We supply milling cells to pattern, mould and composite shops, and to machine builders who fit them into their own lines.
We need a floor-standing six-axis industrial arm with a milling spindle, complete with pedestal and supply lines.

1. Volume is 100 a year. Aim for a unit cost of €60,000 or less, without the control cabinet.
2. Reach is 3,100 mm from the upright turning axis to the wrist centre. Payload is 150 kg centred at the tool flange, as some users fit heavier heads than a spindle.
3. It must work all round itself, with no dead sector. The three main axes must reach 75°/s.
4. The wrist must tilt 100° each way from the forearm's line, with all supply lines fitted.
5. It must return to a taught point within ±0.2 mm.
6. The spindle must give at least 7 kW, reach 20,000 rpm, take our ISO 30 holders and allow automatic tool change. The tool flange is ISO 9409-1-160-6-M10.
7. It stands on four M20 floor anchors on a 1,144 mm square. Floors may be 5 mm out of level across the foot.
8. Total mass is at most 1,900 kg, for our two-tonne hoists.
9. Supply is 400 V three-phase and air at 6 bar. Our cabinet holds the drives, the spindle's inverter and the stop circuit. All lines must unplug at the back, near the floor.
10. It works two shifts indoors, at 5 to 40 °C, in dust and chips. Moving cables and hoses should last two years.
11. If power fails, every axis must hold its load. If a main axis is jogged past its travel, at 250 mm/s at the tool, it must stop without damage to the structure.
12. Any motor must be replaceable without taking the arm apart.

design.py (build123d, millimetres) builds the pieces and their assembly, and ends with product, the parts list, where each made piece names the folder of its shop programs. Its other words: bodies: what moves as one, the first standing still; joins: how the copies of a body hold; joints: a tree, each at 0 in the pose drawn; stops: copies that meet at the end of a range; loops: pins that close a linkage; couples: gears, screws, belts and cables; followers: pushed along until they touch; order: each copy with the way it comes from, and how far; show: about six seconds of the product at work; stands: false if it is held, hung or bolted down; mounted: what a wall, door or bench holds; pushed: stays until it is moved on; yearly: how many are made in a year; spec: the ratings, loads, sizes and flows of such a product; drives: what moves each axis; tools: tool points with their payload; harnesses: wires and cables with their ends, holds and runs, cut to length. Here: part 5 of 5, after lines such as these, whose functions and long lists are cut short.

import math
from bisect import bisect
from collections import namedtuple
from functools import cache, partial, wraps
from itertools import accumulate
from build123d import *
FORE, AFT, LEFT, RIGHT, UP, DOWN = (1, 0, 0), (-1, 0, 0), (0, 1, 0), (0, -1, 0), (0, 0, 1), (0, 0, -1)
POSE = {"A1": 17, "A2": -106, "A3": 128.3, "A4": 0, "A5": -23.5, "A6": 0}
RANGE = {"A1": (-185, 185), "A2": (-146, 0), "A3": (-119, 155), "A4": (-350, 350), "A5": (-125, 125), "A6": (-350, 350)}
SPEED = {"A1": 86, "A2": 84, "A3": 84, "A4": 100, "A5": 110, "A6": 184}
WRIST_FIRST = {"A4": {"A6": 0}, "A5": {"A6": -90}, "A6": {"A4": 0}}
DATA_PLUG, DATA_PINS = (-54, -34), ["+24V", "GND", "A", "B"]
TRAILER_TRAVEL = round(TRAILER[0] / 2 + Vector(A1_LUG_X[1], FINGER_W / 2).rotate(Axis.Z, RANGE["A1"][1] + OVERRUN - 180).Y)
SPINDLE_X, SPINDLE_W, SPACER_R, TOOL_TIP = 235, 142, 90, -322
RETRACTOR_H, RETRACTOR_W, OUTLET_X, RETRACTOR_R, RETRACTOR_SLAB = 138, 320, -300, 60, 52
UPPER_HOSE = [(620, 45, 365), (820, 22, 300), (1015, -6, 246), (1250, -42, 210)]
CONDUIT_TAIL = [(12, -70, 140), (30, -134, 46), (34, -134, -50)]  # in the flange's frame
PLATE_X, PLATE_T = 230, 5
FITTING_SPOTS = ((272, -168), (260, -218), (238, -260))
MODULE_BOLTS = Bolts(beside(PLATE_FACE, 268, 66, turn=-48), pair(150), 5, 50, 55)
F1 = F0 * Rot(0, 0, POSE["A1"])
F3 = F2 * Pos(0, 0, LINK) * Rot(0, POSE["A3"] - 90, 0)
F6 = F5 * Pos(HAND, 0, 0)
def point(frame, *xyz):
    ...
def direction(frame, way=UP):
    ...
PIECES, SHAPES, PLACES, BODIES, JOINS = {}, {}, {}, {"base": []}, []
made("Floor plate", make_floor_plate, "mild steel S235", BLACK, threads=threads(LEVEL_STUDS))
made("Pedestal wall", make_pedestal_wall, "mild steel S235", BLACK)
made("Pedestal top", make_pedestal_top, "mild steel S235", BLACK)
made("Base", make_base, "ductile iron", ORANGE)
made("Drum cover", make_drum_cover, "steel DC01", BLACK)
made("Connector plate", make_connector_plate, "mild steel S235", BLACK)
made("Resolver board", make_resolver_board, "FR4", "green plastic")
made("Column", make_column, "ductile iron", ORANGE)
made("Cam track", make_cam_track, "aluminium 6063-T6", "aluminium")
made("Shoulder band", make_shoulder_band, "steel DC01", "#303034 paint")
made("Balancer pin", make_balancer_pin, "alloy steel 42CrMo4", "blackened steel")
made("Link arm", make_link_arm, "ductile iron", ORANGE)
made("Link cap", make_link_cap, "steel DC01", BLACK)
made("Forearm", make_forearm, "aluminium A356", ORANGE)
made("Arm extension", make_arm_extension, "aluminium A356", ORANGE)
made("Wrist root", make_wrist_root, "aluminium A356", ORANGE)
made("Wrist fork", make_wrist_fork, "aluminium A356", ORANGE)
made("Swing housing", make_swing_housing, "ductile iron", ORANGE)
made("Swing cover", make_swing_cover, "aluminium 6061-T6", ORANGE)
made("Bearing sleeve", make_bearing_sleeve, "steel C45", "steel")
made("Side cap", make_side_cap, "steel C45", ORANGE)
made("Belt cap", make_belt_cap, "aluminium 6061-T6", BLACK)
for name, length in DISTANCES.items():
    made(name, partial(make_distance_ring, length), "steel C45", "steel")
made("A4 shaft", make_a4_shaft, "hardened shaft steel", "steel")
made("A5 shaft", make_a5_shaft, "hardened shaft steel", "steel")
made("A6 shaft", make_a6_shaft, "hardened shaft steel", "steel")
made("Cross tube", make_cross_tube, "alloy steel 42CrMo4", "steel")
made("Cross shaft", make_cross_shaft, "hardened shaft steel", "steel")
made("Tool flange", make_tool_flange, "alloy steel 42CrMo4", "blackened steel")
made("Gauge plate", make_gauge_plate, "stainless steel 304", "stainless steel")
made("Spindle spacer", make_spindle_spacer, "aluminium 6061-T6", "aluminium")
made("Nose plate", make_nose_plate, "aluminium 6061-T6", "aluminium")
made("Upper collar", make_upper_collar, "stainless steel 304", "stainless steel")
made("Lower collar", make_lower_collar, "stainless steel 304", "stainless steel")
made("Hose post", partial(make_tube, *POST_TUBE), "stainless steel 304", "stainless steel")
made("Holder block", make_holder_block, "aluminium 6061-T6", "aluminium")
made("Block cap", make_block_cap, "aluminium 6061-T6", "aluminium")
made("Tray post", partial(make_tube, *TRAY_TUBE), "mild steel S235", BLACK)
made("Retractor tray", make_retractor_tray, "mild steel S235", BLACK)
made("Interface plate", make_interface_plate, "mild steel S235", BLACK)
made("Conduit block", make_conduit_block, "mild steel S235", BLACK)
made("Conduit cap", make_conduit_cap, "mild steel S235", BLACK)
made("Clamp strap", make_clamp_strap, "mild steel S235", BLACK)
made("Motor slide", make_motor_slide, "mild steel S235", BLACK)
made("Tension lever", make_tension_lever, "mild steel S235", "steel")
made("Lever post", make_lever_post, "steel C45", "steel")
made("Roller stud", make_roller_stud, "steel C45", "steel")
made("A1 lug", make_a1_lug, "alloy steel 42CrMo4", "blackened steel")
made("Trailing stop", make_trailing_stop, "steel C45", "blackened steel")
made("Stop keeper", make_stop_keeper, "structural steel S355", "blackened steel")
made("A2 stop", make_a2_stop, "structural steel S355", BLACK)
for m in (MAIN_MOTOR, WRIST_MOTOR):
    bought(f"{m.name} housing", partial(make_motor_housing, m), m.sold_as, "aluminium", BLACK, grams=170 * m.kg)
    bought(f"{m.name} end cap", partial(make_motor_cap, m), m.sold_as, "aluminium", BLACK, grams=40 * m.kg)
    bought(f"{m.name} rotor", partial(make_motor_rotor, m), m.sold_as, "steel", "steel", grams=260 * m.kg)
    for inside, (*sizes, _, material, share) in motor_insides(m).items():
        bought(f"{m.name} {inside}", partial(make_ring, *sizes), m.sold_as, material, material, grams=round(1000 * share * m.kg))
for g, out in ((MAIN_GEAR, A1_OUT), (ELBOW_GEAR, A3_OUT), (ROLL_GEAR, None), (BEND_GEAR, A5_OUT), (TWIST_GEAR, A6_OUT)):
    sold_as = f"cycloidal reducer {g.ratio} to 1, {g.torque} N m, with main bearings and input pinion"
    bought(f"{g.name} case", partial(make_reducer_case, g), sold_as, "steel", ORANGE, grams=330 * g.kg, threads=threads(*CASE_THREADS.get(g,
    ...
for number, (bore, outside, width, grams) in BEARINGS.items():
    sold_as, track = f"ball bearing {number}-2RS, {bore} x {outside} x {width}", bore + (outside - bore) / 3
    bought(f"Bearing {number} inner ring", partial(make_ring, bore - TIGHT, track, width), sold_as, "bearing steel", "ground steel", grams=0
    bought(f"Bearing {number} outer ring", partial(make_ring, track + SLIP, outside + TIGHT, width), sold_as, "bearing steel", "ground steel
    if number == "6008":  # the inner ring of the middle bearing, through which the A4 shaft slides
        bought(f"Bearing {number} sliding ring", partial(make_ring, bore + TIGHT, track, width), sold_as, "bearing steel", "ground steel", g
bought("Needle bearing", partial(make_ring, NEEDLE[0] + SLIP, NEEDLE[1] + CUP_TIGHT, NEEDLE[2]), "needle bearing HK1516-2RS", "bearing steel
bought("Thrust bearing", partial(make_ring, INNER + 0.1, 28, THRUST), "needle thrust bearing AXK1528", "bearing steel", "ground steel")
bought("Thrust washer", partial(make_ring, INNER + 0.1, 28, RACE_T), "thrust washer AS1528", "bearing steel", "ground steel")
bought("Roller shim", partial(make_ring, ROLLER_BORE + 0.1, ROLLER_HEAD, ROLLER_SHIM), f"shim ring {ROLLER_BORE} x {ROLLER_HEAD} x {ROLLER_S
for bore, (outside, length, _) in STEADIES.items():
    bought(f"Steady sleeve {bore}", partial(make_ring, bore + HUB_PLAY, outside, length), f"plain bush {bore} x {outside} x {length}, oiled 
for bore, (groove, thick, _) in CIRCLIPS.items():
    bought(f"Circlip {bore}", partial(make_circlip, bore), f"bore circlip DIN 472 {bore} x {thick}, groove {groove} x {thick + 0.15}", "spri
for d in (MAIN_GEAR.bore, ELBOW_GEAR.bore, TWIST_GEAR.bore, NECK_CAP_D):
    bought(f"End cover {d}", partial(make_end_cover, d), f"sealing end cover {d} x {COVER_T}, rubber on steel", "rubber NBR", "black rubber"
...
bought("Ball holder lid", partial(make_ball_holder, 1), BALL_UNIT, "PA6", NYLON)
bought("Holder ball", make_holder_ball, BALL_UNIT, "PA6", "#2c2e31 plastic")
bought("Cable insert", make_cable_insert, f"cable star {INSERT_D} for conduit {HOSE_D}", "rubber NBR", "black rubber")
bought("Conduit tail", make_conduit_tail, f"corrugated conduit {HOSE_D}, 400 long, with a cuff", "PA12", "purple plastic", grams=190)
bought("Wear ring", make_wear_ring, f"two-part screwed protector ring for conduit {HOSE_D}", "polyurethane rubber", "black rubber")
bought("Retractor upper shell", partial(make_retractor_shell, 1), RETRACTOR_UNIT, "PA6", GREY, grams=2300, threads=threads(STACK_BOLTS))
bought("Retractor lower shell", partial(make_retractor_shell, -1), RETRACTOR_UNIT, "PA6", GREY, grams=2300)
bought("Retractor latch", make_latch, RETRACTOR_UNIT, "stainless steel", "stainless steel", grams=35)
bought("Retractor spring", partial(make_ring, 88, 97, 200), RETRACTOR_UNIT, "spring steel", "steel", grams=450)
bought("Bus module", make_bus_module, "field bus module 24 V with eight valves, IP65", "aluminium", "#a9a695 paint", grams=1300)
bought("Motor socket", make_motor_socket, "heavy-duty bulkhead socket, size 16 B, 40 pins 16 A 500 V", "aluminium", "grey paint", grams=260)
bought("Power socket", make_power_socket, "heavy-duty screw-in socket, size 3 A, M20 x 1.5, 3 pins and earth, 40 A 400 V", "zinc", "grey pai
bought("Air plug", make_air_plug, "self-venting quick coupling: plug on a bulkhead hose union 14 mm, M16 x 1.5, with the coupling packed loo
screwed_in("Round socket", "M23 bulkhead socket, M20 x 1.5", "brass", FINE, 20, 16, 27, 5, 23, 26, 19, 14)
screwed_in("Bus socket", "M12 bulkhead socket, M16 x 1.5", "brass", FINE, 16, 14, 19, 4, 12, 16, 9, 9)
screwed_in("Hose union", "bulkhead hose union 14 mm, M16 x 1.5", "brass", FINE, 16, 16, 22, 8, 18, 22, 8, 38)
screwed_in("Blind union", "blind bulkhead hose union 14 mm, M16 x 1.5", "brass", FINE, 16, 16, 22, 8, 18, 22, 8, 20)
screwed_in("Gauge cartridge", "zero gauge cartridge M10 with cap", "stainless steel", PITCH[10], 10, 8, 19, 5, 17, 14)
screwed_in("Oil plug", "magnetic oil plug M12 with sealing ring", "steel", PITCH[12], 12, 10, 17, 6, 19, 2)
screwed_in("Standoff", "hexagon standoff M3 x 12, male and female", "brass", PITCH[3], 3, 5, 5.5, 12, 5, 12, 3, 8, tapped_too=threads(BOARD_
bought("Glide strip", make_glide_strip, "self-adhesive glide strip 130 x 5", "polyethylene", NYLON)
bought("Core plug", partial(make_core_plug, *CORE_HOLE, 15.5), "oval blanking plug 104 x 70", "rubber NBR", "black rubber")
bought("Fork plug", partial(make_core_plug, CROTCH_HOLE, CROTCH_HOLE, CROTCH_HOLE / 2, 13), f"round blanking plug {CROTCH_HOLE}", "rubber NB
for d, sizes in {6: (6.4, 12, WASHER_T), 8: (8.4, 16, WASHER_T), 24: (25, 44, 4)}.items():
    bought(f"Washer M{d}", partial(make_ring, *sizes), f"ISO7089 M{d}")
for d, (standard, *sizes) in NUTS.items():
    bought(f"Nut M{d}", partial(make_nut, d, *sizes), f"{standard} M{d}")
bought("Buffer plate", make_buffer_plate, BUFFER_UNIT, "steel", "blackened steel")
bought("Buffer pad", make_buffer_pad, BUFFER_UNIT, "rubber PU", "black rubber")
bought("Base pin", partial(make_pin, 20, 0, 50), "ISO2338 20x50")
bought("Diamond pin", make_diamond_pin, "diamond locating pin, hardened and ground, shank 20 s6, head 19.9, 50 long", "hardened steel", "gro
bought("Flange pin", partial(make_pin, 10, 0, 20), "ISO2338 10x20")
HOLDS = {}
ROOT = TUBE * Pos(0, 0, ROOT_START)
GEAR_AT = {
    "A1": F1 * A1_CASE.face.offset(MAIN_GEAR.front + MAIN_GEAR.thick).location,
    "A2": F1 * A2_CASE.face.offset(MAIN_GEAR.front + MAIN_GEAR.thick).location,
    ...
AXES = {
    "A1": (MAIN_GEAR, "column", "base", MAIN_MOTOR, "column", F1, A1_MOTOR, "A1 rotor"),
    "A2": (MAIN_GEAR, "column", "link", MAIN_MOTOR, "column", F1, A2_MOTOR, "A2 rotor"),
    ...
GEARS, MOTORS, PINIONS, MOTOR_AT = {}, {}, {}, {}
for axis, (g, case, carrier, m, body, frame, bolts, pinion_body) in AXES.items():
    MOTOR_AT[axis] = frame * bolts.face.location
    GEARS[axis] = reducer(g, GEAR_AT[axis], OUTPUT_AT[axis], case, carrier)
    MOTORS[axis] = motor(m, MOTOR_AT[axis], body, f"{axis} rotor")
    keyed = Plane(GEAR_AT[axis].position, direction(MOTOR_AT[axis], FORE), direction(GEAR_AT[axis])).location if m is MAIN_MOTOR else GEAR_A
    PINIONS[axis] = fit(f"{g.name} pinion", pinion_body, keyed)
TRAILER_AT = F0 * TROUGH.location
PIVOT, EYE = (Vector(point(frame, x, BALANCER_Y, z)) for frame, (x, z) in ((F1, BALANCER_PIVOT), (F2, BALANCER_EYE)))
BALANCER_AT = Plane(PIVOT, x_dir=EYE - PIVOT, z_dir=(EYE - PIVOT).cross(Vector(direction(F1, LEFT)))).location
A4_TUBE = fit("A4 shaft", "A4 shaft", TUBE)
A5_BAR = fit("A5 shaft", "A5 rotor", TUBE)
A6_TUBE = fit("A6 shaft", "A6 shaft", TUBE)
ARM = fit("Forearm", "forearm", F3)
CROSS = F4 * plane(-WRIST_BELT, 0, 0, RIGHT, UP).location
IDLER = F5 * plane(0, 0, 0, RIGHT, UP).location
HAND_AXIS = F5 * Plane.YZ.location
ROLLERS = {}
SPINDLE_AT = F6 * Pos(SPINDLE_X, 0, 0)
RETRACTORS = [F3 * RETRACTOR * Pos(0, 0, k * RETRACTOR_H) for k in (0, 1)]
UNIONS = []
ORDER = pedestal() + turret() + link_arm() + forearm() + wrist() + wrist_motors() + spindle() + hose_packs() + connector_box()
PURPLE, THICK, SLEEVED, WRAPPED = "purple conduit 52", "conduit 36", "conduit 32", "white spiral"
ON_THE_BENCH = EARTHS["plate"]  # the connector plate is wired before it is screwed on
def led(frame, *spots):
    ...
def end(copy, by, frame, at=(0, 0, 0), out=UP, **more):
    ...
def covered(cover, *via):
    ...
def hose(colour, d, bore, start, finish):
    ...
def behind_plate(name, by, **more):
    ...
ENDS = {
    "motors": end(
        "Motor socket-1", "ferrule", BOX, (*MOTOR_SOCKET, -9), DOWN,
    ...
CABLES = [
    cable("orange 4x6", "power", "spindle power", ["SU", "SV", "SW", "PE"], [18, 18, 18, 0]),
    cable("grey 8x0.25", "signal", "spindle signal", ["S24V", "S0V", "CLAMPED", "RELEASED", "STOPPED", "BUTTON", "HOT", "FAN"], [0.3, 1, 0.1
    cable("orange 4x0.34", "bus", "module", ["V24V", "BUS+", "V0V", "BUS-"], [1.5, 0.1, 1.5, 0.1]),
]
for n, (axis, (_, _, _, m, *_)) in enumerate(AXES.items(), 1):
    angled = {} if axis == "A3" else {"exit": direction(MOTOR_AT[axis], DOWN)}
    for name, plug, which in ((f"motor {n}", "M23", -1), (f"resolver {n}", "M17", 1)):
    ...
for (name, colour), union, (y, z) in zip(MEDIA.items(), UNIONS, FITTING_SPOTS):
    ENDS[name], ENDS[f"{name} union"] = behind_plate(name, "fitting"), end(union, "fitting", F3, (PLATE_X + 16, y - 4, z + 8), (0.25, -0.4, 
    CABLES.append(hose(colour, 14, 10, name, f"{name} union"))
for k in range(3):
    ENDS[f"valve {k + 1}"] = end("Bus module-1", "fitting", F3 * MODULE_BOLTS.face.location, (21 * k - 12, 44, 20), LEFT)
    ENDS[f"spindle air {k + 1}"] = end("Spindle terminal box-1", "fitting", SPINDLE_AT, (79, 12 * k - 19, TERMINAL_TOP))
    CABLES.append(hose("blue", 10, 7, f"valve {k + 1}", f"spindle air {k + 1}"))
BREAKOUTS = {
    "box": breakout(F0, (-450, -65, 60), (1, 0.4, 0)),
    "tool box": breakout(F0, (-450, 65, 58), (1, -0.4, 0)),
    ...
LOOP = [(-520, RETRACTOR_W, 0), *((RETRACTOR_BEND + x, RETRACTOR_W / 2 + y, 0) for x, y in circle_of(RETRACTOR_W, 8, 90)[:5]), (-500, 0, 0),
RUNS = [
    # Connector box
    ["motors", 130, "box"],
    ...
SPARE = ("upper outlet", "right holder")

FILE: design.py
HARNESSES = [
    {"name": "Arm", "ends": ENDS, "holds": {**{name: hold for name, hold in HOLDS.items() if name not in SPARE}, **BREAKOUTS}, "runs": RUNS, "cables": CABLES,
     "wires": [["PE", "motors.37", "earth.1", "4 mm2 green-yellow"], ["PE", "motors.38", "link earth.1", "4 mm2 flex green-yellow"]]},
    {"name": "Spare pack", "cables": [hose("black", 8, 6, "inlet", "outlet")],  # a spare air line, plugged at both ends
     "ends": {
         "inlet": end(HOLDS["upper outlet"]["by"], "fitting", RETRACTORS[1], (OUTLET_X, RETRACTOR_W, -51), FORE),
         "outlet": end("Spindle housing-1", "fitting", SPINDLE_AT, (-40, -SPINDLE_W / 2, -60), RIGHT)},
     "holds": {name: HOLDS[name] for name in SPARE},
     "runs": [
         ["inlet", 140, point(RETRACTORS[1], OUTLET_X + 50, RETRACTOR_W, -25), "upper outlet"],
         covered(PURPLE, "upper outlet", 2783, *led(RETRACTORS[1], *LOOP), *led(F3, *UPPER_HOSE), "right holder"),
         ["right holder", 600, *led(F6, (0, -118, 228), *CONDUIT_TAIL, (80, -135, -95), (160, -130, -80)), "outlet"]]},
    {"name": "Air feed", "cables": [hose("blue", 10, 7, "union", "module")], "runs": [["union", 280, point(F3, PLATE_X - 60, 270, -50), "module"]],
     "ends": {"union": end(UNIONS[0], "fitting", F3, (PLATE_X - 16, *FITTING_SPOTS[0]), (-1, 0, 0.8)), "module": end("Bus module-1", "fitting", F3, MODULE_BOLTS.face.origin, (-1, 0, -0.4))}},
    {"name": "Data", "after": ON_THE_BENCH, "runs": [covered("twisted", "socket", 210, "board")],
     "ends": {"socket": behind_plate("data", "solder", pitch=3), "board": {"board": "Resolver board-1", "ref": "J1"}},
     "wires": [[net, f"socket.{k}", f"board.{k}", f"AWG24 {colour}", 0.5] for k, (net, colour) in enumerate(zip(DATA_PINS, ("red", "black", "green", "white")), 1)]},
]

# ================================================================ Motion


def hinge(name, on, frame, way=UP, moves=None, **more):
    return {"name": name, "type": "hinge", "on": on, "moves": moves or name, "at": point(frame), "axis": direction(frame, way), **more}


LINKS = ["base", "column", "link", "forearm", "wrist", "hand", "flange"]
AXIS_WAYS = {"A1": DOWN, "A2": DOWN, "A3": DOWN, "A4": UP, "A5": UP, "A6": UP}
JOINTS = [
    hinge(axis, on, GEAR_AT[axis], AXIS_WAYS[axis], moves, range=[round(end - POSE[axis], 1) for end in RANGE[axis]], **({"after": WRIST_FIRST[axis]} if axis in WRIST_FIRST else {}))
    for axis, on, moves in zip(AXES, LINKS, LINKS[1:])]
JOINTS += [hinge(f"{axis} rotor", "wrist" if axis == "A5" else AXES[axis][4], MOTOR_AT[axis]) for axis in AXES]
JOINTS += [
    hinge("A4 shaft", "forearm", ROOT), hinge("A6 shaft", "wrist", GEAR_AT["A4"]),
    hinge("A5 cross", "wrist", CROSS), hinge("A6 cross", "wrist", CROSS),
    hinge("A5 pinion", "hand", IDLER), hinge("A6 idler", "hand", IDLER), hinge("A6 pinion", "hand", HAND_AXIS),
    *(hinge(f"{axis} roller", "wrist", at) for axis, at in ROLLERS.items()),
    hinge("spindle", "flange", SPINDLE_AT),
    hinge("balancer", "column", BALANCER_AT, LEFT),
    {"name": "balancer rod", "type": "slide", "on": "balancer", "moves": "balancer rod", "at": point(BALANCER_AT), "axis": direction(BALANCER_AT, FORE)},
    {"name": "trailing stop", "type": "slide", "on": "base", "moves": "trailing stop", "at": point(TRAILER_AT), "axis": direction(TRAILER_AT, FORE), "range": [-TRAILER_TRAVEL, TRAILER_TRAVEL]},
]
COUPLES = [{"follows": pinion, "drive": axis, "ratio": g.ratio, "between": [PINIONS[axis][0], GEARS[axis][0]], "unit": True} for axis, (g, *_, pinion) in AXES.items()]
COUPLES += [
    {"follows": "A4 rotor", "drive": "A4 shaft", "between": ["Pulley bore 24-1", "Pulley bore 40-1"], "belt": "Rear belt-1"},
    {"follows": "A5 cross", "drive": "A5 pinion", "between": ["Pulley bore 15 reversed-1", "Pulley bore 15-1"], "belt": "Wrist belt-2"},
    {"follows": "A5 roller", "drive": "A5 pinion", "between": ["Bearing 6006 outer ring-2", "Pulley bore 15-1"], "belt": "Wrist belt-2", "crossed": True},
    {"follows": "A5 rotor", "drive": "A5 cross", "ratio": -1, "between": ["Small mitre gear-1", "Small mitre gear-2"]},
    {"follows": "A6 idler", "drive": "A6 pinion", "ratio": -1, "between": ["Large mitre gear-2", "Large mitre gear-1"]},
    {"follows": "A6 cross", "drive": "A6 idler", "between": ["Pulley bore 30-1", "Pulley bore 30 reversed-1"], "belt": "Wrist belt-1"},
    {"follows": "A6 roller", "drive": "A6 idler", "between": ["Bearing 6006 outer ring-1", "Pulley bore 30 reversed-1"], "belt": "Wrist belt-1", "crossed": True},
    {"follows": "A6 shaft", "drive": "A6 cross", "ratio": 1, "between": ["Large mitre gear-3", "Large mitre gear-4"]},
    {"follows": "A6 rotor", "drive": "A6 shaft", "between": ["Pulley bore 24-2", "Pulley bore 30-2"], "belt": "Rear belt-2"},
]
EFFICIENCY = 0.9
# The ratings are those of motor and reducer alone; at A2 the counterbalance adds up to 6.9 kN m.
COUPLED = {"A5": {"with": "A4"}, "A6": {"with": "A5"}}  # motor 6 turns with A4 too
DRIVES = [
    {"joint": axis, "by": MOTORS[axis][1::-1], "rated": round(min(m.rated * g.ratio * EFFICIENCY, g.torque)),
     "peak": round(min(m.peak * g.ratio * EFFICIENCY, 2.5 * g.torque)), "speed": SPEED[axis], "brake": True, **COUPLED.get(axis, {})}
    for axis, (g, _, _, m, *_) in AXES.items()]
DRIVES.append({"joint": "spindle", "by": ["Spindle stator-1", "Spindle shaft-1"], "rated": 6.4, "peak": 7.6, "speed": 24000 * 6})
# A milling job: seconds, and the angles of A1 to A6 at the end of each move
MILLING = [
    (0.9, 23, -69, 101, 39, -39, -32),  # over the work
    (0.4, 23, -61, 102, 33, -46, -24),  # plunge
    (0.5, 8, -66, 110, 12, -44, -8),  # a straight cut across, the spindle upright
    (0.5, -8, -66, 110, -12, -44, 8),
    (0.5, -23, -61, 102, -33, -46, 24),
    (0.4, -19, -48, 81, -33, -37, 27),  # a straight cut outward
    (0.5, -17, -31, 52, -40, -26, 37),
    (0.4, -13, -33, 56, -32, -26, 54),  # back over a dome, the spindle square to it
    (0.6, 0, -40, 61, 0, -21, 0),
    (0.6, 13, -33, 56, 32, -26, -54),
    (0.3, 10, -41, 56, 36, -18, -34),  # lift off
    (1.0, *POSE.values()),
]
SHOW = [
    {"move": {**{axis: round(angle - POSE[axis], 1) for axis, angle in zip(POSE, angles)}, "spindle": round(1800 * elapsed)}, "seconds": seconds, "steady": 1 < k < len(MILLING) - 2}
    for k, ((seconds, *angles), elapsed) in enumerate(zip(MILLING, accumulate(move[0] for move in MILLING)))]
ROBOT_KG, PEDESTAL_KG, EQUIPMENT_KG = 1285, 300, 75  # the last two are estimates

if __name__ == "__main__":
    shape = {name: SHAPES[name]() for name in PLACES}
    assembly = Compound(children=[
        *[at * shape["Floor plate"] for at in PLACES["Floor plate"]],  # Floor plate
        *[at * shape["Pedestal wall"] for at in PLACES["Pedestal wall"]],  # Pedestal wall
        *[at * shape["Pedestal top"] for at in PLACES["Pedestal top"]],  # Pedestal top
        *[at * shape["Base"] for at in PLACES["Base"]],  # Base
        *[at * shape["Drum cover"] for at in PLACES["Drum cover"]],  # Drum cover
        *[at * shape["Connector plate"] for at in PLACES["Connector plate"]],  # Connector plate
        *[at * shape["Resolver board"] for at in PLACES["Resolver board"]],  # Resolver board
        *[at * shape["Column"] for at in PLACES["Column"]],  # Column
        *[at * shape["Cam track"] for at in PLACES["Cam track"]],  # Cam track
        *[at * shape["Shoulder band"] for at in PLACES["Shoulder band"]],  # Shoulder band
        *[at * shape["Balancer pin"] for at in PLACES["Balancer pin"]],  # Balancer pin
        *[at * shape["Link arm"] for at in PLACES["Link arm"]],  # Link arm
        *[at * shape["Link cap"] for at in PLACES["Link cap"]],  # Link cap
        *[at * shape["Forearm"] for at in PLACES["Forearm"]],  # Forearm
        *[at * shape["Arm extension"] for at in PLACES["Arm extension"]],  # Arm extension
        *[at * shape["Wrist root"] for at in PLACES["Wrist root"]],  # Wrist root
        *[at * shape["Wrist fork"] for at in PLACES["Wrist fork"]],  # Wrist fork
        *[at * shape["Swing housing"] for at in PLACES["Swing housing"]],  # Swing housing
        *[at * shape["Swing cover"] for at in PLACES["Swing cover"]],  # Swing cover
        *[at * shape["Bearing sleeve"] for at in PLACES["Bearing sleeve"]],  # Bearing sleeve
        *[at * shape["Side cap"] for at in PLACES["Side cap"]],  # Side cap
        *[at * shape["Belt cap"] for at in PLACES["Belt cap"]],  # Belt cap
        *[at * shape["Short distance ring"] for at in PLACES["Short distance ring"]],  # Short distance ring
        *[at * shape["Long distance ring"] for at in PLACES["Long distance ring"]],  # Long distance ring
        *[at * shape["A4 shaft"] for at in PLACES["A4 shaft"]],  # A4 shaft
        *[at * shape["A5 shaft"] for at in PLACES["A5 shaft"]],  # A5 shaft
        *[at * shape["A6 shaft"] for at in PLACES["A6 shaft"]],  # A6 shaft
        *[at * shape["Cross tube"] for at in PLACES["Cross tube"]],  # Cross tube
        *[at * shape["Cross shaft"] for at in PLACES["Cross shaft"]],  # Cross shaft
        *[at * shape["Tool flange"] for at in PLACES["Tool flange"]],  # Tool flange
        *[at * shape["Gauge plate"] for at in PLACES["Gauge plate"]],  # Gauge plate
        *[at * shape["Spindle spacer"] for at in PLACES["Spindle spacer"]],  # Spindle spacer
        *[at * shape["Nose plate"] for at in PLACES["Nose plate"]],  # Nose plate
        *[at * shape["Upper collar"] for at in PLACES["Upper collar"]],  # Upper collar
        *[at * shape["Lower collar"] for at in PLACES["Lower collar"]],  # Lower collar
        *[at * shape["Hose post"] for at in PLACES["Hose post"]],  # Hose post
        *[at * shape["Holder block"] for at in PLACES["Holder block"]],  # Holder block
        *[at * shape["Block cap"] for at in PLACES["Block cap"]],  # Block cap
        *[at * shape["Tray post"] for at in PLACES["Tray post"]],  # Tray post
        *[at * shape["Retractor tray"] for at in PLACES["Retractor tray"]],  # Retractor tray
        *[at * shape["Interface plate"] for at in PLACES["Interface plate"]],  # Interface plate
        *[at * shape["Conduit block"] for at in PLACES["Conduit block"]],  # Conduit block
        *[at * shape["Conduit cap"] for at in PLACES["Conduit cap"]],  # Conduit cap
        *[at * shape["Clamp strap"] for at in PLACES["Clamp strap"]],  # Clamp strap
        *[at * shape["Motor slide"] for at in PLACES["Motor slide"]],  # Motor slide
        *[at * shape["Tension lever"] for at in PLACES["Tension lever"]],  # Tension lever
        *[at * shape["Lever post"] for at in PLACES["Lever post"]],  # Lever post
        *[at * shape["Roller stud"] for at in PLACES["Roller stud"]],  # Roller stud
        *[at * shape["A1 lug"] for at in PLACES["A1 lug"]],  # A1 lug
        *[at * shape["Trailing stop"] for at in PLACES["Trailing stop"]],  # Trailing stop
        *[at * shape["Stop keeper"] for at in PLACES["Stop keeper"]],  # Stop keeper
        *[at * shape["A2 stop"] for at in PLACES["A2 stop"]],  # A2 stop
        *[at * shape["Main motor housing"] for at in PLACES["Main motor housing"]],  # Main motor housing
        *[at * shape["Main motor end cap"] for at in PLACES["Main motor end cap"]],  # Main motor end cap
        *[at * shape["Main motor rotor"] for at in PLACES["Main motor rotor"]],  # Main motor rotor
        *[at * shape["Main motor stator"] for at in PLACES["Main motor stator"]],  # Main motor stator
        *[at * shape["Main motor bearing"] for at in PLACES["Main motor bearing"]],  # Main motor bearing
        *[at * shape["Main motor shaft seal"] for at in PLACES["Main motor shaft seal"]],  # Main motor shaft seal
        *[at * shape["Main motor brake"] for at in PLACES["Main motor brake"]],  # Main motor brake
        *[at * shape["Main motor resolver"] for at in PLACES["Main motor resolver"]],  # Main motor resolver
        *[at * shape["Wrist motor housing"] for at in PLACES["Wrist motor housing"]],  # Wrist motor housing
        *[at * shape["Wrist motor end cap"] for at in PLACES["Wrist motor end cap"]],  # Wrist motor end cap
        *[at * shape["Wrist motor rotor"] for at in PLACES["Wrist motor rotor"]],  # Wrist motor rotor
        *[at * shape["Wrist motor stator"] for at in PLACES["Wrist motor stator"]],  # Wrist motor stator
        *[at * shape["Wrist motor bearing"] for at in PLACES["Wrist motor bearing"]],  # Wrist motor bearing
        *[at * shape["Wrist motor shaft seal"] for at in PLACES["Wrist motor shaft seal"]],  # Wrist motor shaft seal
        *[at * shape["Wrist motor brake"] for at in PLACES["Wrist motor brake"]],  # Wrist motor brake
        *[at * shape["Wrist motor resolver"] for at in PLACES["Wrist motor resolver"]],  # Wrist motor resolver
        *[at * shape["Main reducer case"] for at in PLACES["Main reducer case"]],  # Main reducer case
        *[at * shape["Main reducer carrier"] for at in PLACES["Main reducer carrier"]],  # Main reducer carrier
        *[at * shape["Main reducer cycloid disc"] for at in PLACES["Main reducer cycloid disc"]],  # Main reducer cycloid disc
        *[at * shape["Main reducer crank"] for at in PLACES["Main reducer crank"]],  # Main reducer crank
        *[at * shape["Main reducer bearing"] for at in PLACES["Main reducer bearing"]],  # Main reducer bearing
        *[at * shape["Main reducer seal"] for at in PLACES["Main reducer seal"]],  # Main reducer seal
        *[at * shape["Main reducer pinion"] for at in PLACES["Main reducer pinion"]],  # Main reducer pinion
        *[at * shape["A3 reducer case"] for at in PLACES["A3 reducer case"]],  # A3 reducer case
        *[at * shape["A3 reducer carrier"] for at in PLACES["A3 reducer carrier"]],  # A3 reducer carrier
        *[at * shape["A3 reducer cycloid disc"] for at in PLACES["A3 reducer cycloid disc"]],  # A3 reducer cycloid disc
        *[at * shape["A3 reducer crank"] for at in PLACES["A3 reducer crank"]],  # A3 reducer crank
        *[at * shape["A3 reducer bearing"] for at in PLACES["A3 reducer bearing"]],  # A3 reducer bearing
        *[at * shape["A3 reducer seal"] for at in PLACES["A3 reducer seal"]],  # A3 reducer seal
        *[at * shape["A3 reducer pinion"] for at in PLACES["A3 reducer pinion"]],  # A3 reducer pinion
        *[at * shape["A4 reducer case"] for at in PLACES["A4 reducer case"]],  # A4 reducer case
        *[at * shape["A4 reducer carrier"] for at in PLACES["A4 reducer carrier"]],  # A4 reducer carrier
        *[at * shape["A4 reducer cycloid disc"] for at in PLACES["A4 reducer cycloid disc"]],  # A4 reducer cycloid disc
        *[at * shape["A4 reducer crank"] for at in PLACES["A4 reducer crank"]],  # A4 reducer crank
        *[at * shape["A4 reducer bearing"] for at in PLACES["A4 reducer bearing"]],  # A4 reducer bearing
        *[at * shape["A4 reducer seal"] for at in PLACES["A4 reducer seal"]],  # A4 reducer seal
        *[at * shape["A4 reducer pinion"] for at in PLACES["A4 reducer pinion"]],  # A4 reducer pinion
        *[at * shape["A5 reducer case"] for at in PLACES["A5 reducer case"]],  # A5 reducer case
        *[at * shape["A5 reducer carrier"] for at in PLACES["A5 reducer carrier"]],  # A5 reducer carrier
        *[at * shape["A5 reducer cycloid disc"] for at in PLACES["A5 reducer cycloid disc"]],  # A5 reducer cycloid disc
        *[at * shape["A5 reducer crank"] for at in PLACES["A5 reducer crank"]],  # A5 reducer crank
        *[at * shape["A5 reducer bearing"] for at in PLACES["A5 reducer bearing"]],  # A5 reducer bearing
        *[at * shape["A5 reducer seal"] for at in PLACES["A5 reducer seal"]],  # A5 reducer seal
        *[at * shape["A5 reducer pinion"] for at in PLACES["A5 reducer pinion"]],  # A5 reducer pinion
        *[at * shape["A6 reducer case"] for at in PLACES["A6 reducer case"]],  # A6 reducer case
        *[at * shape["A6 reducer carrier"] for at in PLACES["A6 reducer carrier"]],  # A6 reducer carrier
        *[at * shape["A6 reducer cycloid disc"] for at in PLACES["A6 reducer cycloid disc"]],  # A6 reducer cycloid disc
        *[at * shape["A6 reducer crank"] for at in PLACES["A6 reducer crank"]],  # A6 reducer crank
        *[at * shape["A6 reducer bearing"] for at in PLACES["A6 reducer bearing"]],  # A6 reducer bearing
        *[at * shape["A6 reducer seal"] for at in PLACES["A6 reducer seal"]],  # A6 reducer seal
        *[at * shape["A6 reducer pinion"] for at in PLACES["A6 reducer pinion"]],  # A6 reducer pinion
        *[at * shape["Bearing 3006 inner ring"] for at in PLACES["Bearing 3006 inner ring"]],  # Bearing 3006 inner ring
        *[at * shape["Bearing 3006 outer ring"] for at in PLACES["Bearing 3006 outer ring"]],  # Bearing 3006 outer ring
        *[at * shape["Bearing 6006 inner ring"] for at in PLACES["Bearing 6006 inner ring"]],  # Bearing 6006 inner ring
        *[at * shape["Bearing 6006 outer ring"] for at in PLACES["Bearing 6006 outer ring"]],  # Bearing 6006 outer ring
        *[at * shape["Bearing 6008 inner ring"] for at in PLACES["Bearing 6008 inner ring"]],  # Bearing 6008 inner ring
        *[at * shape["Bearing 6008 outer ring"] for at in PLACES["Bearing 6008 outer ring"]],  # Bearing 6008 outer ring
        *[at * shape["Bearing 6008 sliding ring"] for at in PLACES["Bearing 6008 sliding ring"]],  # Bearing 6008 sliding ring
        *[at * shape["Bearing 6916 inner ring"] for at in PLACES["Bearing 6916 inner ring"]],  # Bearing 6916 inner ring
        *[at * shape["Bearing 6916 outer ring"] for at in PLACES["Bearing 6916 outer ring"]],  # Bearing 6916 outer ring
        *[at * shape["Needle bearing"] for at in PLACES["Needle bearing"]],  # Needle bearing
        *[at * shape["Thrust bearing"] for at in PLACES["Thrust bearing"]],  # Thrust bearing
        *[at * shape["Thrust washer"] for at in PLACES["Thrust washer"]],  # Thrust washer
        *[at * shape["Roller shim"] for at in PLACES["Roller shim"]],  # Roller shim
        *[at * shape["Steady sleeve 15"] for at in PLACES["Steady sleeve 15"]],  # Steady sleeve 15
        *[at * shape["Steady sleeve 30"] for at in PLACES["Steady sleeve 30"]],  # Steady sleeve 30
        *[at * shape["Circlip 55"] for at in PLACES["Circlip 55"]],  # Circlip 55
        *[at * shape["Circlip 68"] for at in PLACES["Circlip 68"]],  # Circlip 68
        *[at * shape["End cover 55"] for at in PLACES["End cover 55"]],  # End cover 55
        *[at * shape["End cover 42"] for at in PLACES["End cover 42"]],  # End cover 42
        *[at * shape["End cover 30"] for at in PLACES["End cover 30"]],  # End cover 30
        *[at * shape["End cover 85"] for at in PLACES["End cover 85"]],  # End cover 85
        *[at * shape["Shaft seal 45"] for at in PLACES["Shaft seal 45"]],  # Shaft seal 45
        *[at * shape["Shaft seal 30"] for at in PLACES["Shaft seal 30"]],  # Shaft seal 30
        *[at * shape["Small mitre gear"] for at in PLACES["Small mitre gear"]],  # Small mitre gear
        *[at * shape["Large mitre gear"] for at in PLACES["Large mitre gear"]],  # Large mitre gear
        *[at * shape["Pulley bore 15"] for at in PLACES["Pulley bore 15"]],  # Pulley bore 15
        *[at * shape["Pulley bore 15 reversed"] for at in PLACES["Pulley bore 15 reversed"]],  # Pulley bore 15 reversed
        *[at * shape["Pulley bore 24"] for at in PLACES["Pulley bore 24"]],  # Pulley bore 24
        *[at * shape["Pulley bore 30"] for at in PLACES["Pulley bore 30"]],  # Pulley bore 30
        *[at * shape["Pulley bore 30 reversed"] for at in PLACES["Pulley bore 30 reversed"]],  # Pulley bore 30 reversed
        *[at * shape["Pulley bore 40"] for at in PLACES["Pulley bore 40"]],  # Pulley bore 40
        *[at * shape["Cone bush 15"] for at in PLACES["Cone bush 15"]],  # Cone bush 15
        *[at * shape["Cone bush 30"] for at in PLACES["Cone bush 30"]],  # Cone bush 30
        *[at * shape["Rear belt"] for at in PLACES["Rear belt"]],  # Rear belt
        *[at * shape["Wrist belt"] for at in PLACES["Wrist belt"]],  # Wrist belt
        *[at * shape["Coupling"] for at in PLACES["Coupling"]],  # Coupling
        *[at * shape["Balancer barrel"] for at in PLACES["Balancer barrel"]],  # Balancer barrel
        *[at * shape["Balancer rod"] for at in PLACES["Balancer rod"]],  # Balancer rod
        *[at * shape["Eye bush"] for at in PLACES["Eye bush"]],  # Eye bush
        *[at * shape["Accumulator"] for at in PLACES["Accumulator"]],  # Accumulator
        *[at * shape["Spindle housing"] for at in PLACES["Spindle housing"]],  # Spindle housing
        *[at * shape["Spindle cylinder"] for at in PLACES["Spindle cylinder"]],  # Spindle cylinder
        *[at * shape["Spindle cover"] for at in PLACES["Spindle cover"]],  # Spindle cover
        *[at * shape["Spindle terminal box"] for at in PLACES["Spindle terminal box"]],  # Spindle terminal box
        *[at * shape["Spindle nose"] for at in PLACES["Spindle nose"]],  # Spindle nose
        *[at * shape["Spindle stator"] for at in PLACES["Spindle stator"]],  # Spindle stator
        *[at * shape["Spindle front bearing"] for at in PLACES["Spindle front bearing"]],  # Spindle front bearing
        *[at * shape["Spindle rear bearing"] for at in PLACES["Spindle rear bearing"]],  # Spindle rear bearing
        *[at * shape["Spindle release piston"] for at in PLACES["Spindle release piston"]],  # Spindle release piston
        *[at * shape["Spindle shaft"] for at in PLACES["Spindle shaft"]],  # Spindle shaft
        *[at * shape["Spindle drawbar"] for at in PLACES["Spindle drawbar"]],  # Spindle drawbar
        *[at * shape["Spindle gripper"] for at in PLACES["Spindle gripper"]],  # Spindle gripper
        *[at * shape["Spindle power gland"] for at in PLACES["Spindle power gland"]],  # Spindle power gland
        *[at * shape["Spindle signal gland"] for at in PLACES["Spindle signal gland"]],  # Spindle signal gland
        *[at * shape["Tool holder"] for at in PLACES["Tool holder"]],  # Tool holder
        *[at * shape["Collet nut"] for at in PLACES["Collet nut"]],  # Collet nut
        *[at * shape["Hose clamp"] for at in PLACES["Hose clamp"]],  # Hose clamp
        *[at * shape["Tall hose clamp"] for at in PLACES["Tall hose clamp"]],  # Tall hose clamp
        *[at * shape["Slim hose clamp"] for at in PLACES["Slim hose clamp"]],  # Slim hose clamp
        *[at * shape["Conduit clamp"] for at in PLACES["Conduit clamp"]],  # Conduit clamp
        *[at * shape["Motor bundle clamp"] for at in PLACES["Motor bundle clamp"]],  # Motor bundle clamp
        *[at * shape["Tool bundle clamp"] for at in PLACES["Tool bundle clamp"]],  # Tool bundle clamp
        *[at * shape["Stand-off hose clamp"] for at in PLACES["Stand-off hose clamp"]],  # Stand-off hose clamp
        *[at * shape["Stand-off conduit clamp"] for at in PLACES["Stand-off conduit clamp"]],  # Stand-off conduit clamp
        *[at * shape["Ball holder"] for at in PLACES["Ball holder"]],  # Ball holder
        *[at * shape["Ball holder lid"] for at in PLACES["Ball holder lid"]],  # Ball holder lid
        *[at * shape["Holder ball"] for at in PLACES["Holder ball"]],  # Holder ball
        *[at * shape["Cable insert"] for at in PLACES["Cable insert"]],  # Cable insert
        *[at * shape["Conduit tail"] for at in PLACES["Conduit tail"]],  # Conduit tail
        *[at * shape["Wear ring"] for at in PLACES["Wear ring"]],  # Wear ring
        *[at * shape["Retractor upper shell"] for at in PLACES["Retractor upper shell"]],  # Retractor upper shell
        *[at * shape["Retractor lower shell"] for at in PLACES["Retractor lower shell"]],  # Retractor lower shell
        *[at * shape["Retractor latch"] for at in PLACES["Retractor latch"]],  # Retractor latch
        *[at * shape["Retractor spring"] for at in PLACES["Retractor spring"]],  # Retractor spring
        *[at * shape["Bus module"] for at in PLACES["Bus module"]],  # Bus module
        *[at * shape["Motor socket"] for at in PLACES["Motor socket"]],  # Motor socket
        *[at * shape["Power socket"] for at in PLACES["Power socket"]],  # Power socket
        *[at * shape["Round socket"] for at in PLACES["Round socket"]],  # Round socket
        *[at * shape["Bus socket"] for at in PLACES["Bus socket"]],  # Bus socket
        *[at * shape["Air plug"] for at in PLACES["Air plug"]],  # Air plug
        *[at * shape["Hose union"] for at in PLACES["Hose union"]],  # Hose union
        *[at * shape["Blind union"] for at in PLACES["Blind union"]],  # Blind union
        *[at * shape["Gauge cartridge"] for at in PLACES["Gauge cartridge"]],  # Gauge cartridge
        *[at * shape["Oil plug"] for at in PLACES["Oil plug"]],  # Oil plug
        *[at * shape["Standoff"] for at in PLACES["Standoff"]],  # Standoff
        *[at * shape["Glide strip"] for at in PLACES["Glide strip"]],  # Glide strip
        *[at * shape["Core plug"] for at in PLACES["Core plug"]],  # Core plug
        *[at * shape["Fork plug"] for at in PLACES["Fork plug"]],  # Fork plug
        *[at * shape["Washer M6"] for at in PLACES["Washer M6"]],  # Washer M6
        *[at * shape["Washer M8"] for at in PLACES["Washer M8"]],  # Washer M8
        *[at * shape["Washer M24"] for at in PLACES["Washer M24"]],  # Washer M24
        *[at * shape["Buffer plate"] for at in PLACES["Buffer plate"]],  # Buffer plate
        *[at * shape["Buffer pad"] for at in PLACES["Buffer pad"]],  # Buffer pad
        *[at * shape["Base pin"] for at in PLACES["Base pin"]],  # Base pin
        *[at * shape["Diamond pin"] for at in PLACES["Diamond pin"]],  # Diamond pin
        *[at * shape["Flange pin"] for at in PLACES["Flange pin"]],  # Flange pin
        *[at * shape["Stud M16x50"] for at in PLACES["Stud M16x50"]],  # Stud M16x50
        *[at * shape["Nut M8"] for at in PLACES["Nut M8"]],  # Nut M8
        *[at * shape["Nut M16"] for at in PLACES["Nut M16"]],  # Nut M16
        *[at * shape["Screw M16x60"] for at in PLACES["Screw M16x60"]],  # Screw M16x60
        *[at * shape["Screw M8x20"] for at in PLACES["Screw M8x20"]],  # Screw M8x20
        *[at * shape["Screw M8x130"] for at in PLACES["Screw M8x130"]],  # Screw M8x130
        *[at * shape["Screw M8x35"] for at in PLACES["Screw M8x35"]],  # Screw M8x35
        *[at * shape["Screw M8x50"] for at in PLACES["Screw M8x50"]],  # Screw M8x50
        *[at * shape["Button screw M6x12"] for at in PLACES["Button screw M6x12"]],  # Button screw M6x12
        *[at * shape["Screw M16x50"] for at in PLACES["Screw M16x50"]],  # Screw M16x50
        *[at * shape["Button screw M4x25"] for at in PLACES["Button screw M4x25"]],  # Button screw M4x25
        *[at * shape["Bolt M24x70"] for at in PLACES["Bolt M24x70"]],  # Bolt M24x70
        *[at * shape["Screw M20x20"] for at in PLACES["Screw M20x20"]],  # Screw M20x20
        *[at * shape["Screw M5x16"] for at in PLACES["Screw M5x16"]],  # Screw M5x16
        *[at * shape["Set screw M5x6"] for at in PLACES["Set screw M5x6"]],  # Set screw M5x6
        *[at * shape["Screw M12x30"] for at in PLACES["Screw M12x30"]],  # Screw M12x30
        *[at * shape["Screw M16x60 painted"] for at in PLACES["Screw M16x60 painted"]],  # Screw M16x60 painted
        *[at * shape["Screw M16x80"] for at in PLACES["Screw M16x80"]],  # Screw M16x80
        *[at * shape["Button screw M5x10"] for at in PLACES["Button screw M5x10"]],  # Button screw M5x10
        *[at * shape["Screw M16x120"] for at in PLACES["Screw M16x120"]],  # Screw M16x120
        *[at * shape["Screw M6x10"] for at in PLACES["Screw M6x10"]],  # Screw M6x10
        *[at * shape["Screw M12x55 painted"] for at in PLACES["Screw M12x55 painted"]],  # Screw M12x55 painted
        *[at * shape["Screw M12x35"] for at in PLACES["Screw M12x35"]],  # Screw M12x35
        *[at * shape["Screw M12x45 painted"] for at in PLACES["Screw M12x45 painted"]],  # Screw M12x45 painted
        *[at * shape["Screw M12x45"] for at in PLACES["Screw M12x45"]],  # Screw M12x45
        *[at * shape["Screw M8x35 painted"] for at in PLACES["Screw M8x35 painted"]],  # Screw M8x35 painted
        *[at * shape["Screw M10x50 painted"] for at in PLACES["Screw M10x50 painted"]],  # Screw M10x50 painted
        *[at * shape["Screw M10x35 painted"] for at in PLACES["Screw M10x35 painted"]],  # Screw M10x35 painted
        *[at * shape["Screw M10x25"] for at in PLACES["Screw M10x25"]],  # Screw M10x25
        *[at * shape["Screw M4x16"] for at in PLACES["Screw M4x16"]],  # Screw M4x16
        *[at * shape["Countersunk screw M4x12"] for at in PLACES["Countersunk screw M4x12"]],  # Countersunk screw M4x12
        *[at * shape["Screw M6x30"] for at in PLACES["Screw M6x30"]],  # Screw M6x30
        *[at * shape["Screw M3x12"] for at in PLACES["Screw M3x12"]],  # Screw M3x12
        *[at * shape["Screw M4x12"] for at in PLACES["Screw M4x12"]],  # Screw M4x12
        *[at * shape["Screw M8x55 painted"] for at in PLACES["Screw M8x55 painted"]],  # Screw M8x55 painted
        *[at * shape["Countersunk screw M6x20"] for at in PLACES["Countersunk screw M6x20"]],  # Countersunk screw M6x20
        *[at * shape["Screw M6x60"] for at in PLACES["Screw M6x60"]],  # Screw M6x60
        *[at * shape["Screw M12x100"] for at in PLACES["Screw M12x100"]],  # Screw M12x100
        *[at * shape["Screw M10x45 painted"] for at in PLACES["Screw M10x45 painted"]],  # Screw M10x45 painted
        *[at * shape["Bolt M8x65"] for at in PLACES["Bolt M8x65"]],  # Bolt M8x65
        *[at * shape["Screw M8x22"] for at in PLACES["Screw M8x22"]],  # Screw M8x22
        *[at * shape["Screw M8x30"] for at in PLACES["Screw M8x30"]],  # Screw M8x30
        *[at * shape["Screw M10x45"] for at in PLACES["Screw M10x45"]],  # Screw M10x45
        *[at * shape["Screw M6x25"] for at in PLACES["Screw M6x25"]],  # Screw M6x25
        *[at * shape["Screw M10x30"] for at in PLACES["Screw M10x30"]],  # Screw M10x30
        *[at * shape["Screw M6x35"] for at in PLACES["Screw M6x35"]],  # Screw M6x35
        *[at * shape["Screw M6x20"] for at in PLACES["Screw M6x20"]],  # Screw M6x20
        *[at * shape["Screw M8x25"] for at in PLACES["Screw M8x25"]],  # Screw M8x25
        *[at * shape["Screw M8x16"] for at in PLACES["Screw M8x16"]],  # Screw M8x16
        *[at * shape["Screw M5x55"] for at in PLACES["Screw M5x55"]],  # Screw M5x55
        *[at * shape["Screw M10x100"] for at in PLACES["Screw M10x100"]],  # Screw M10x100
        *[at * shape["Screw M4x10"] for at in PLACES["Screw M4x10"]],  # Screw M4x10
        *[at * shape["Screw M3x6"] for at in PLACES["Screw M3x6"]],  # Screw M3x6
        *[at * shape["Screw M5x6"] for at in PLACES["Screw M5x6"]],  # Screw M5x6
        *[at * shape["Screw M6x16"] for at in PLACES["Screw M6x16"]],  # Screw M6x16
    ])

product = {
    "name": "Six-axis milling robot, 150 kg, 3100 mm",
    "yearly": 100,
    "pieces": {name: PIECES[name] for name in PLACES},
    "bodies": BODIES,
    "joins": JOINS,
    "joints": JOINTS,
    "stops": [{"joint": "trailing stop", "at": side * TRAILER_TRAVEL, "between": [f"Buffer pad-{k}", "Base-1"]} for k, side in ((1, 1), (2, -1))],
    "followers": [{"joint": "trailing stop", "between": ["Trailing stop-1", "A1 lug-1"], "pushed": True}],
    "loops": [{"between": ["balancer rod", "link"], "at": list(EYE), "axis": direction(F1, LEFT)}],
    "couples": COUPLES,
    "drives": DRIVES,
    "tools": [{"on": "Tool flange-1", "at": point(F6), "payload_kg": 150}],
    "harnesses": HARNESSES,
    "order": ORDER,
    "stands": False,
    "mounted": ["Floor plate-1"],  # by four M20 anchors, which belong to the site
    "show": SHOW,
    "spec": {"grams": 1000 * (ROBOT_KG + PEDESTAL_KG + EQUIPMENT_KG), "mates": [["Tool flange-1", "PCD 160"]], "volts": 400},
}
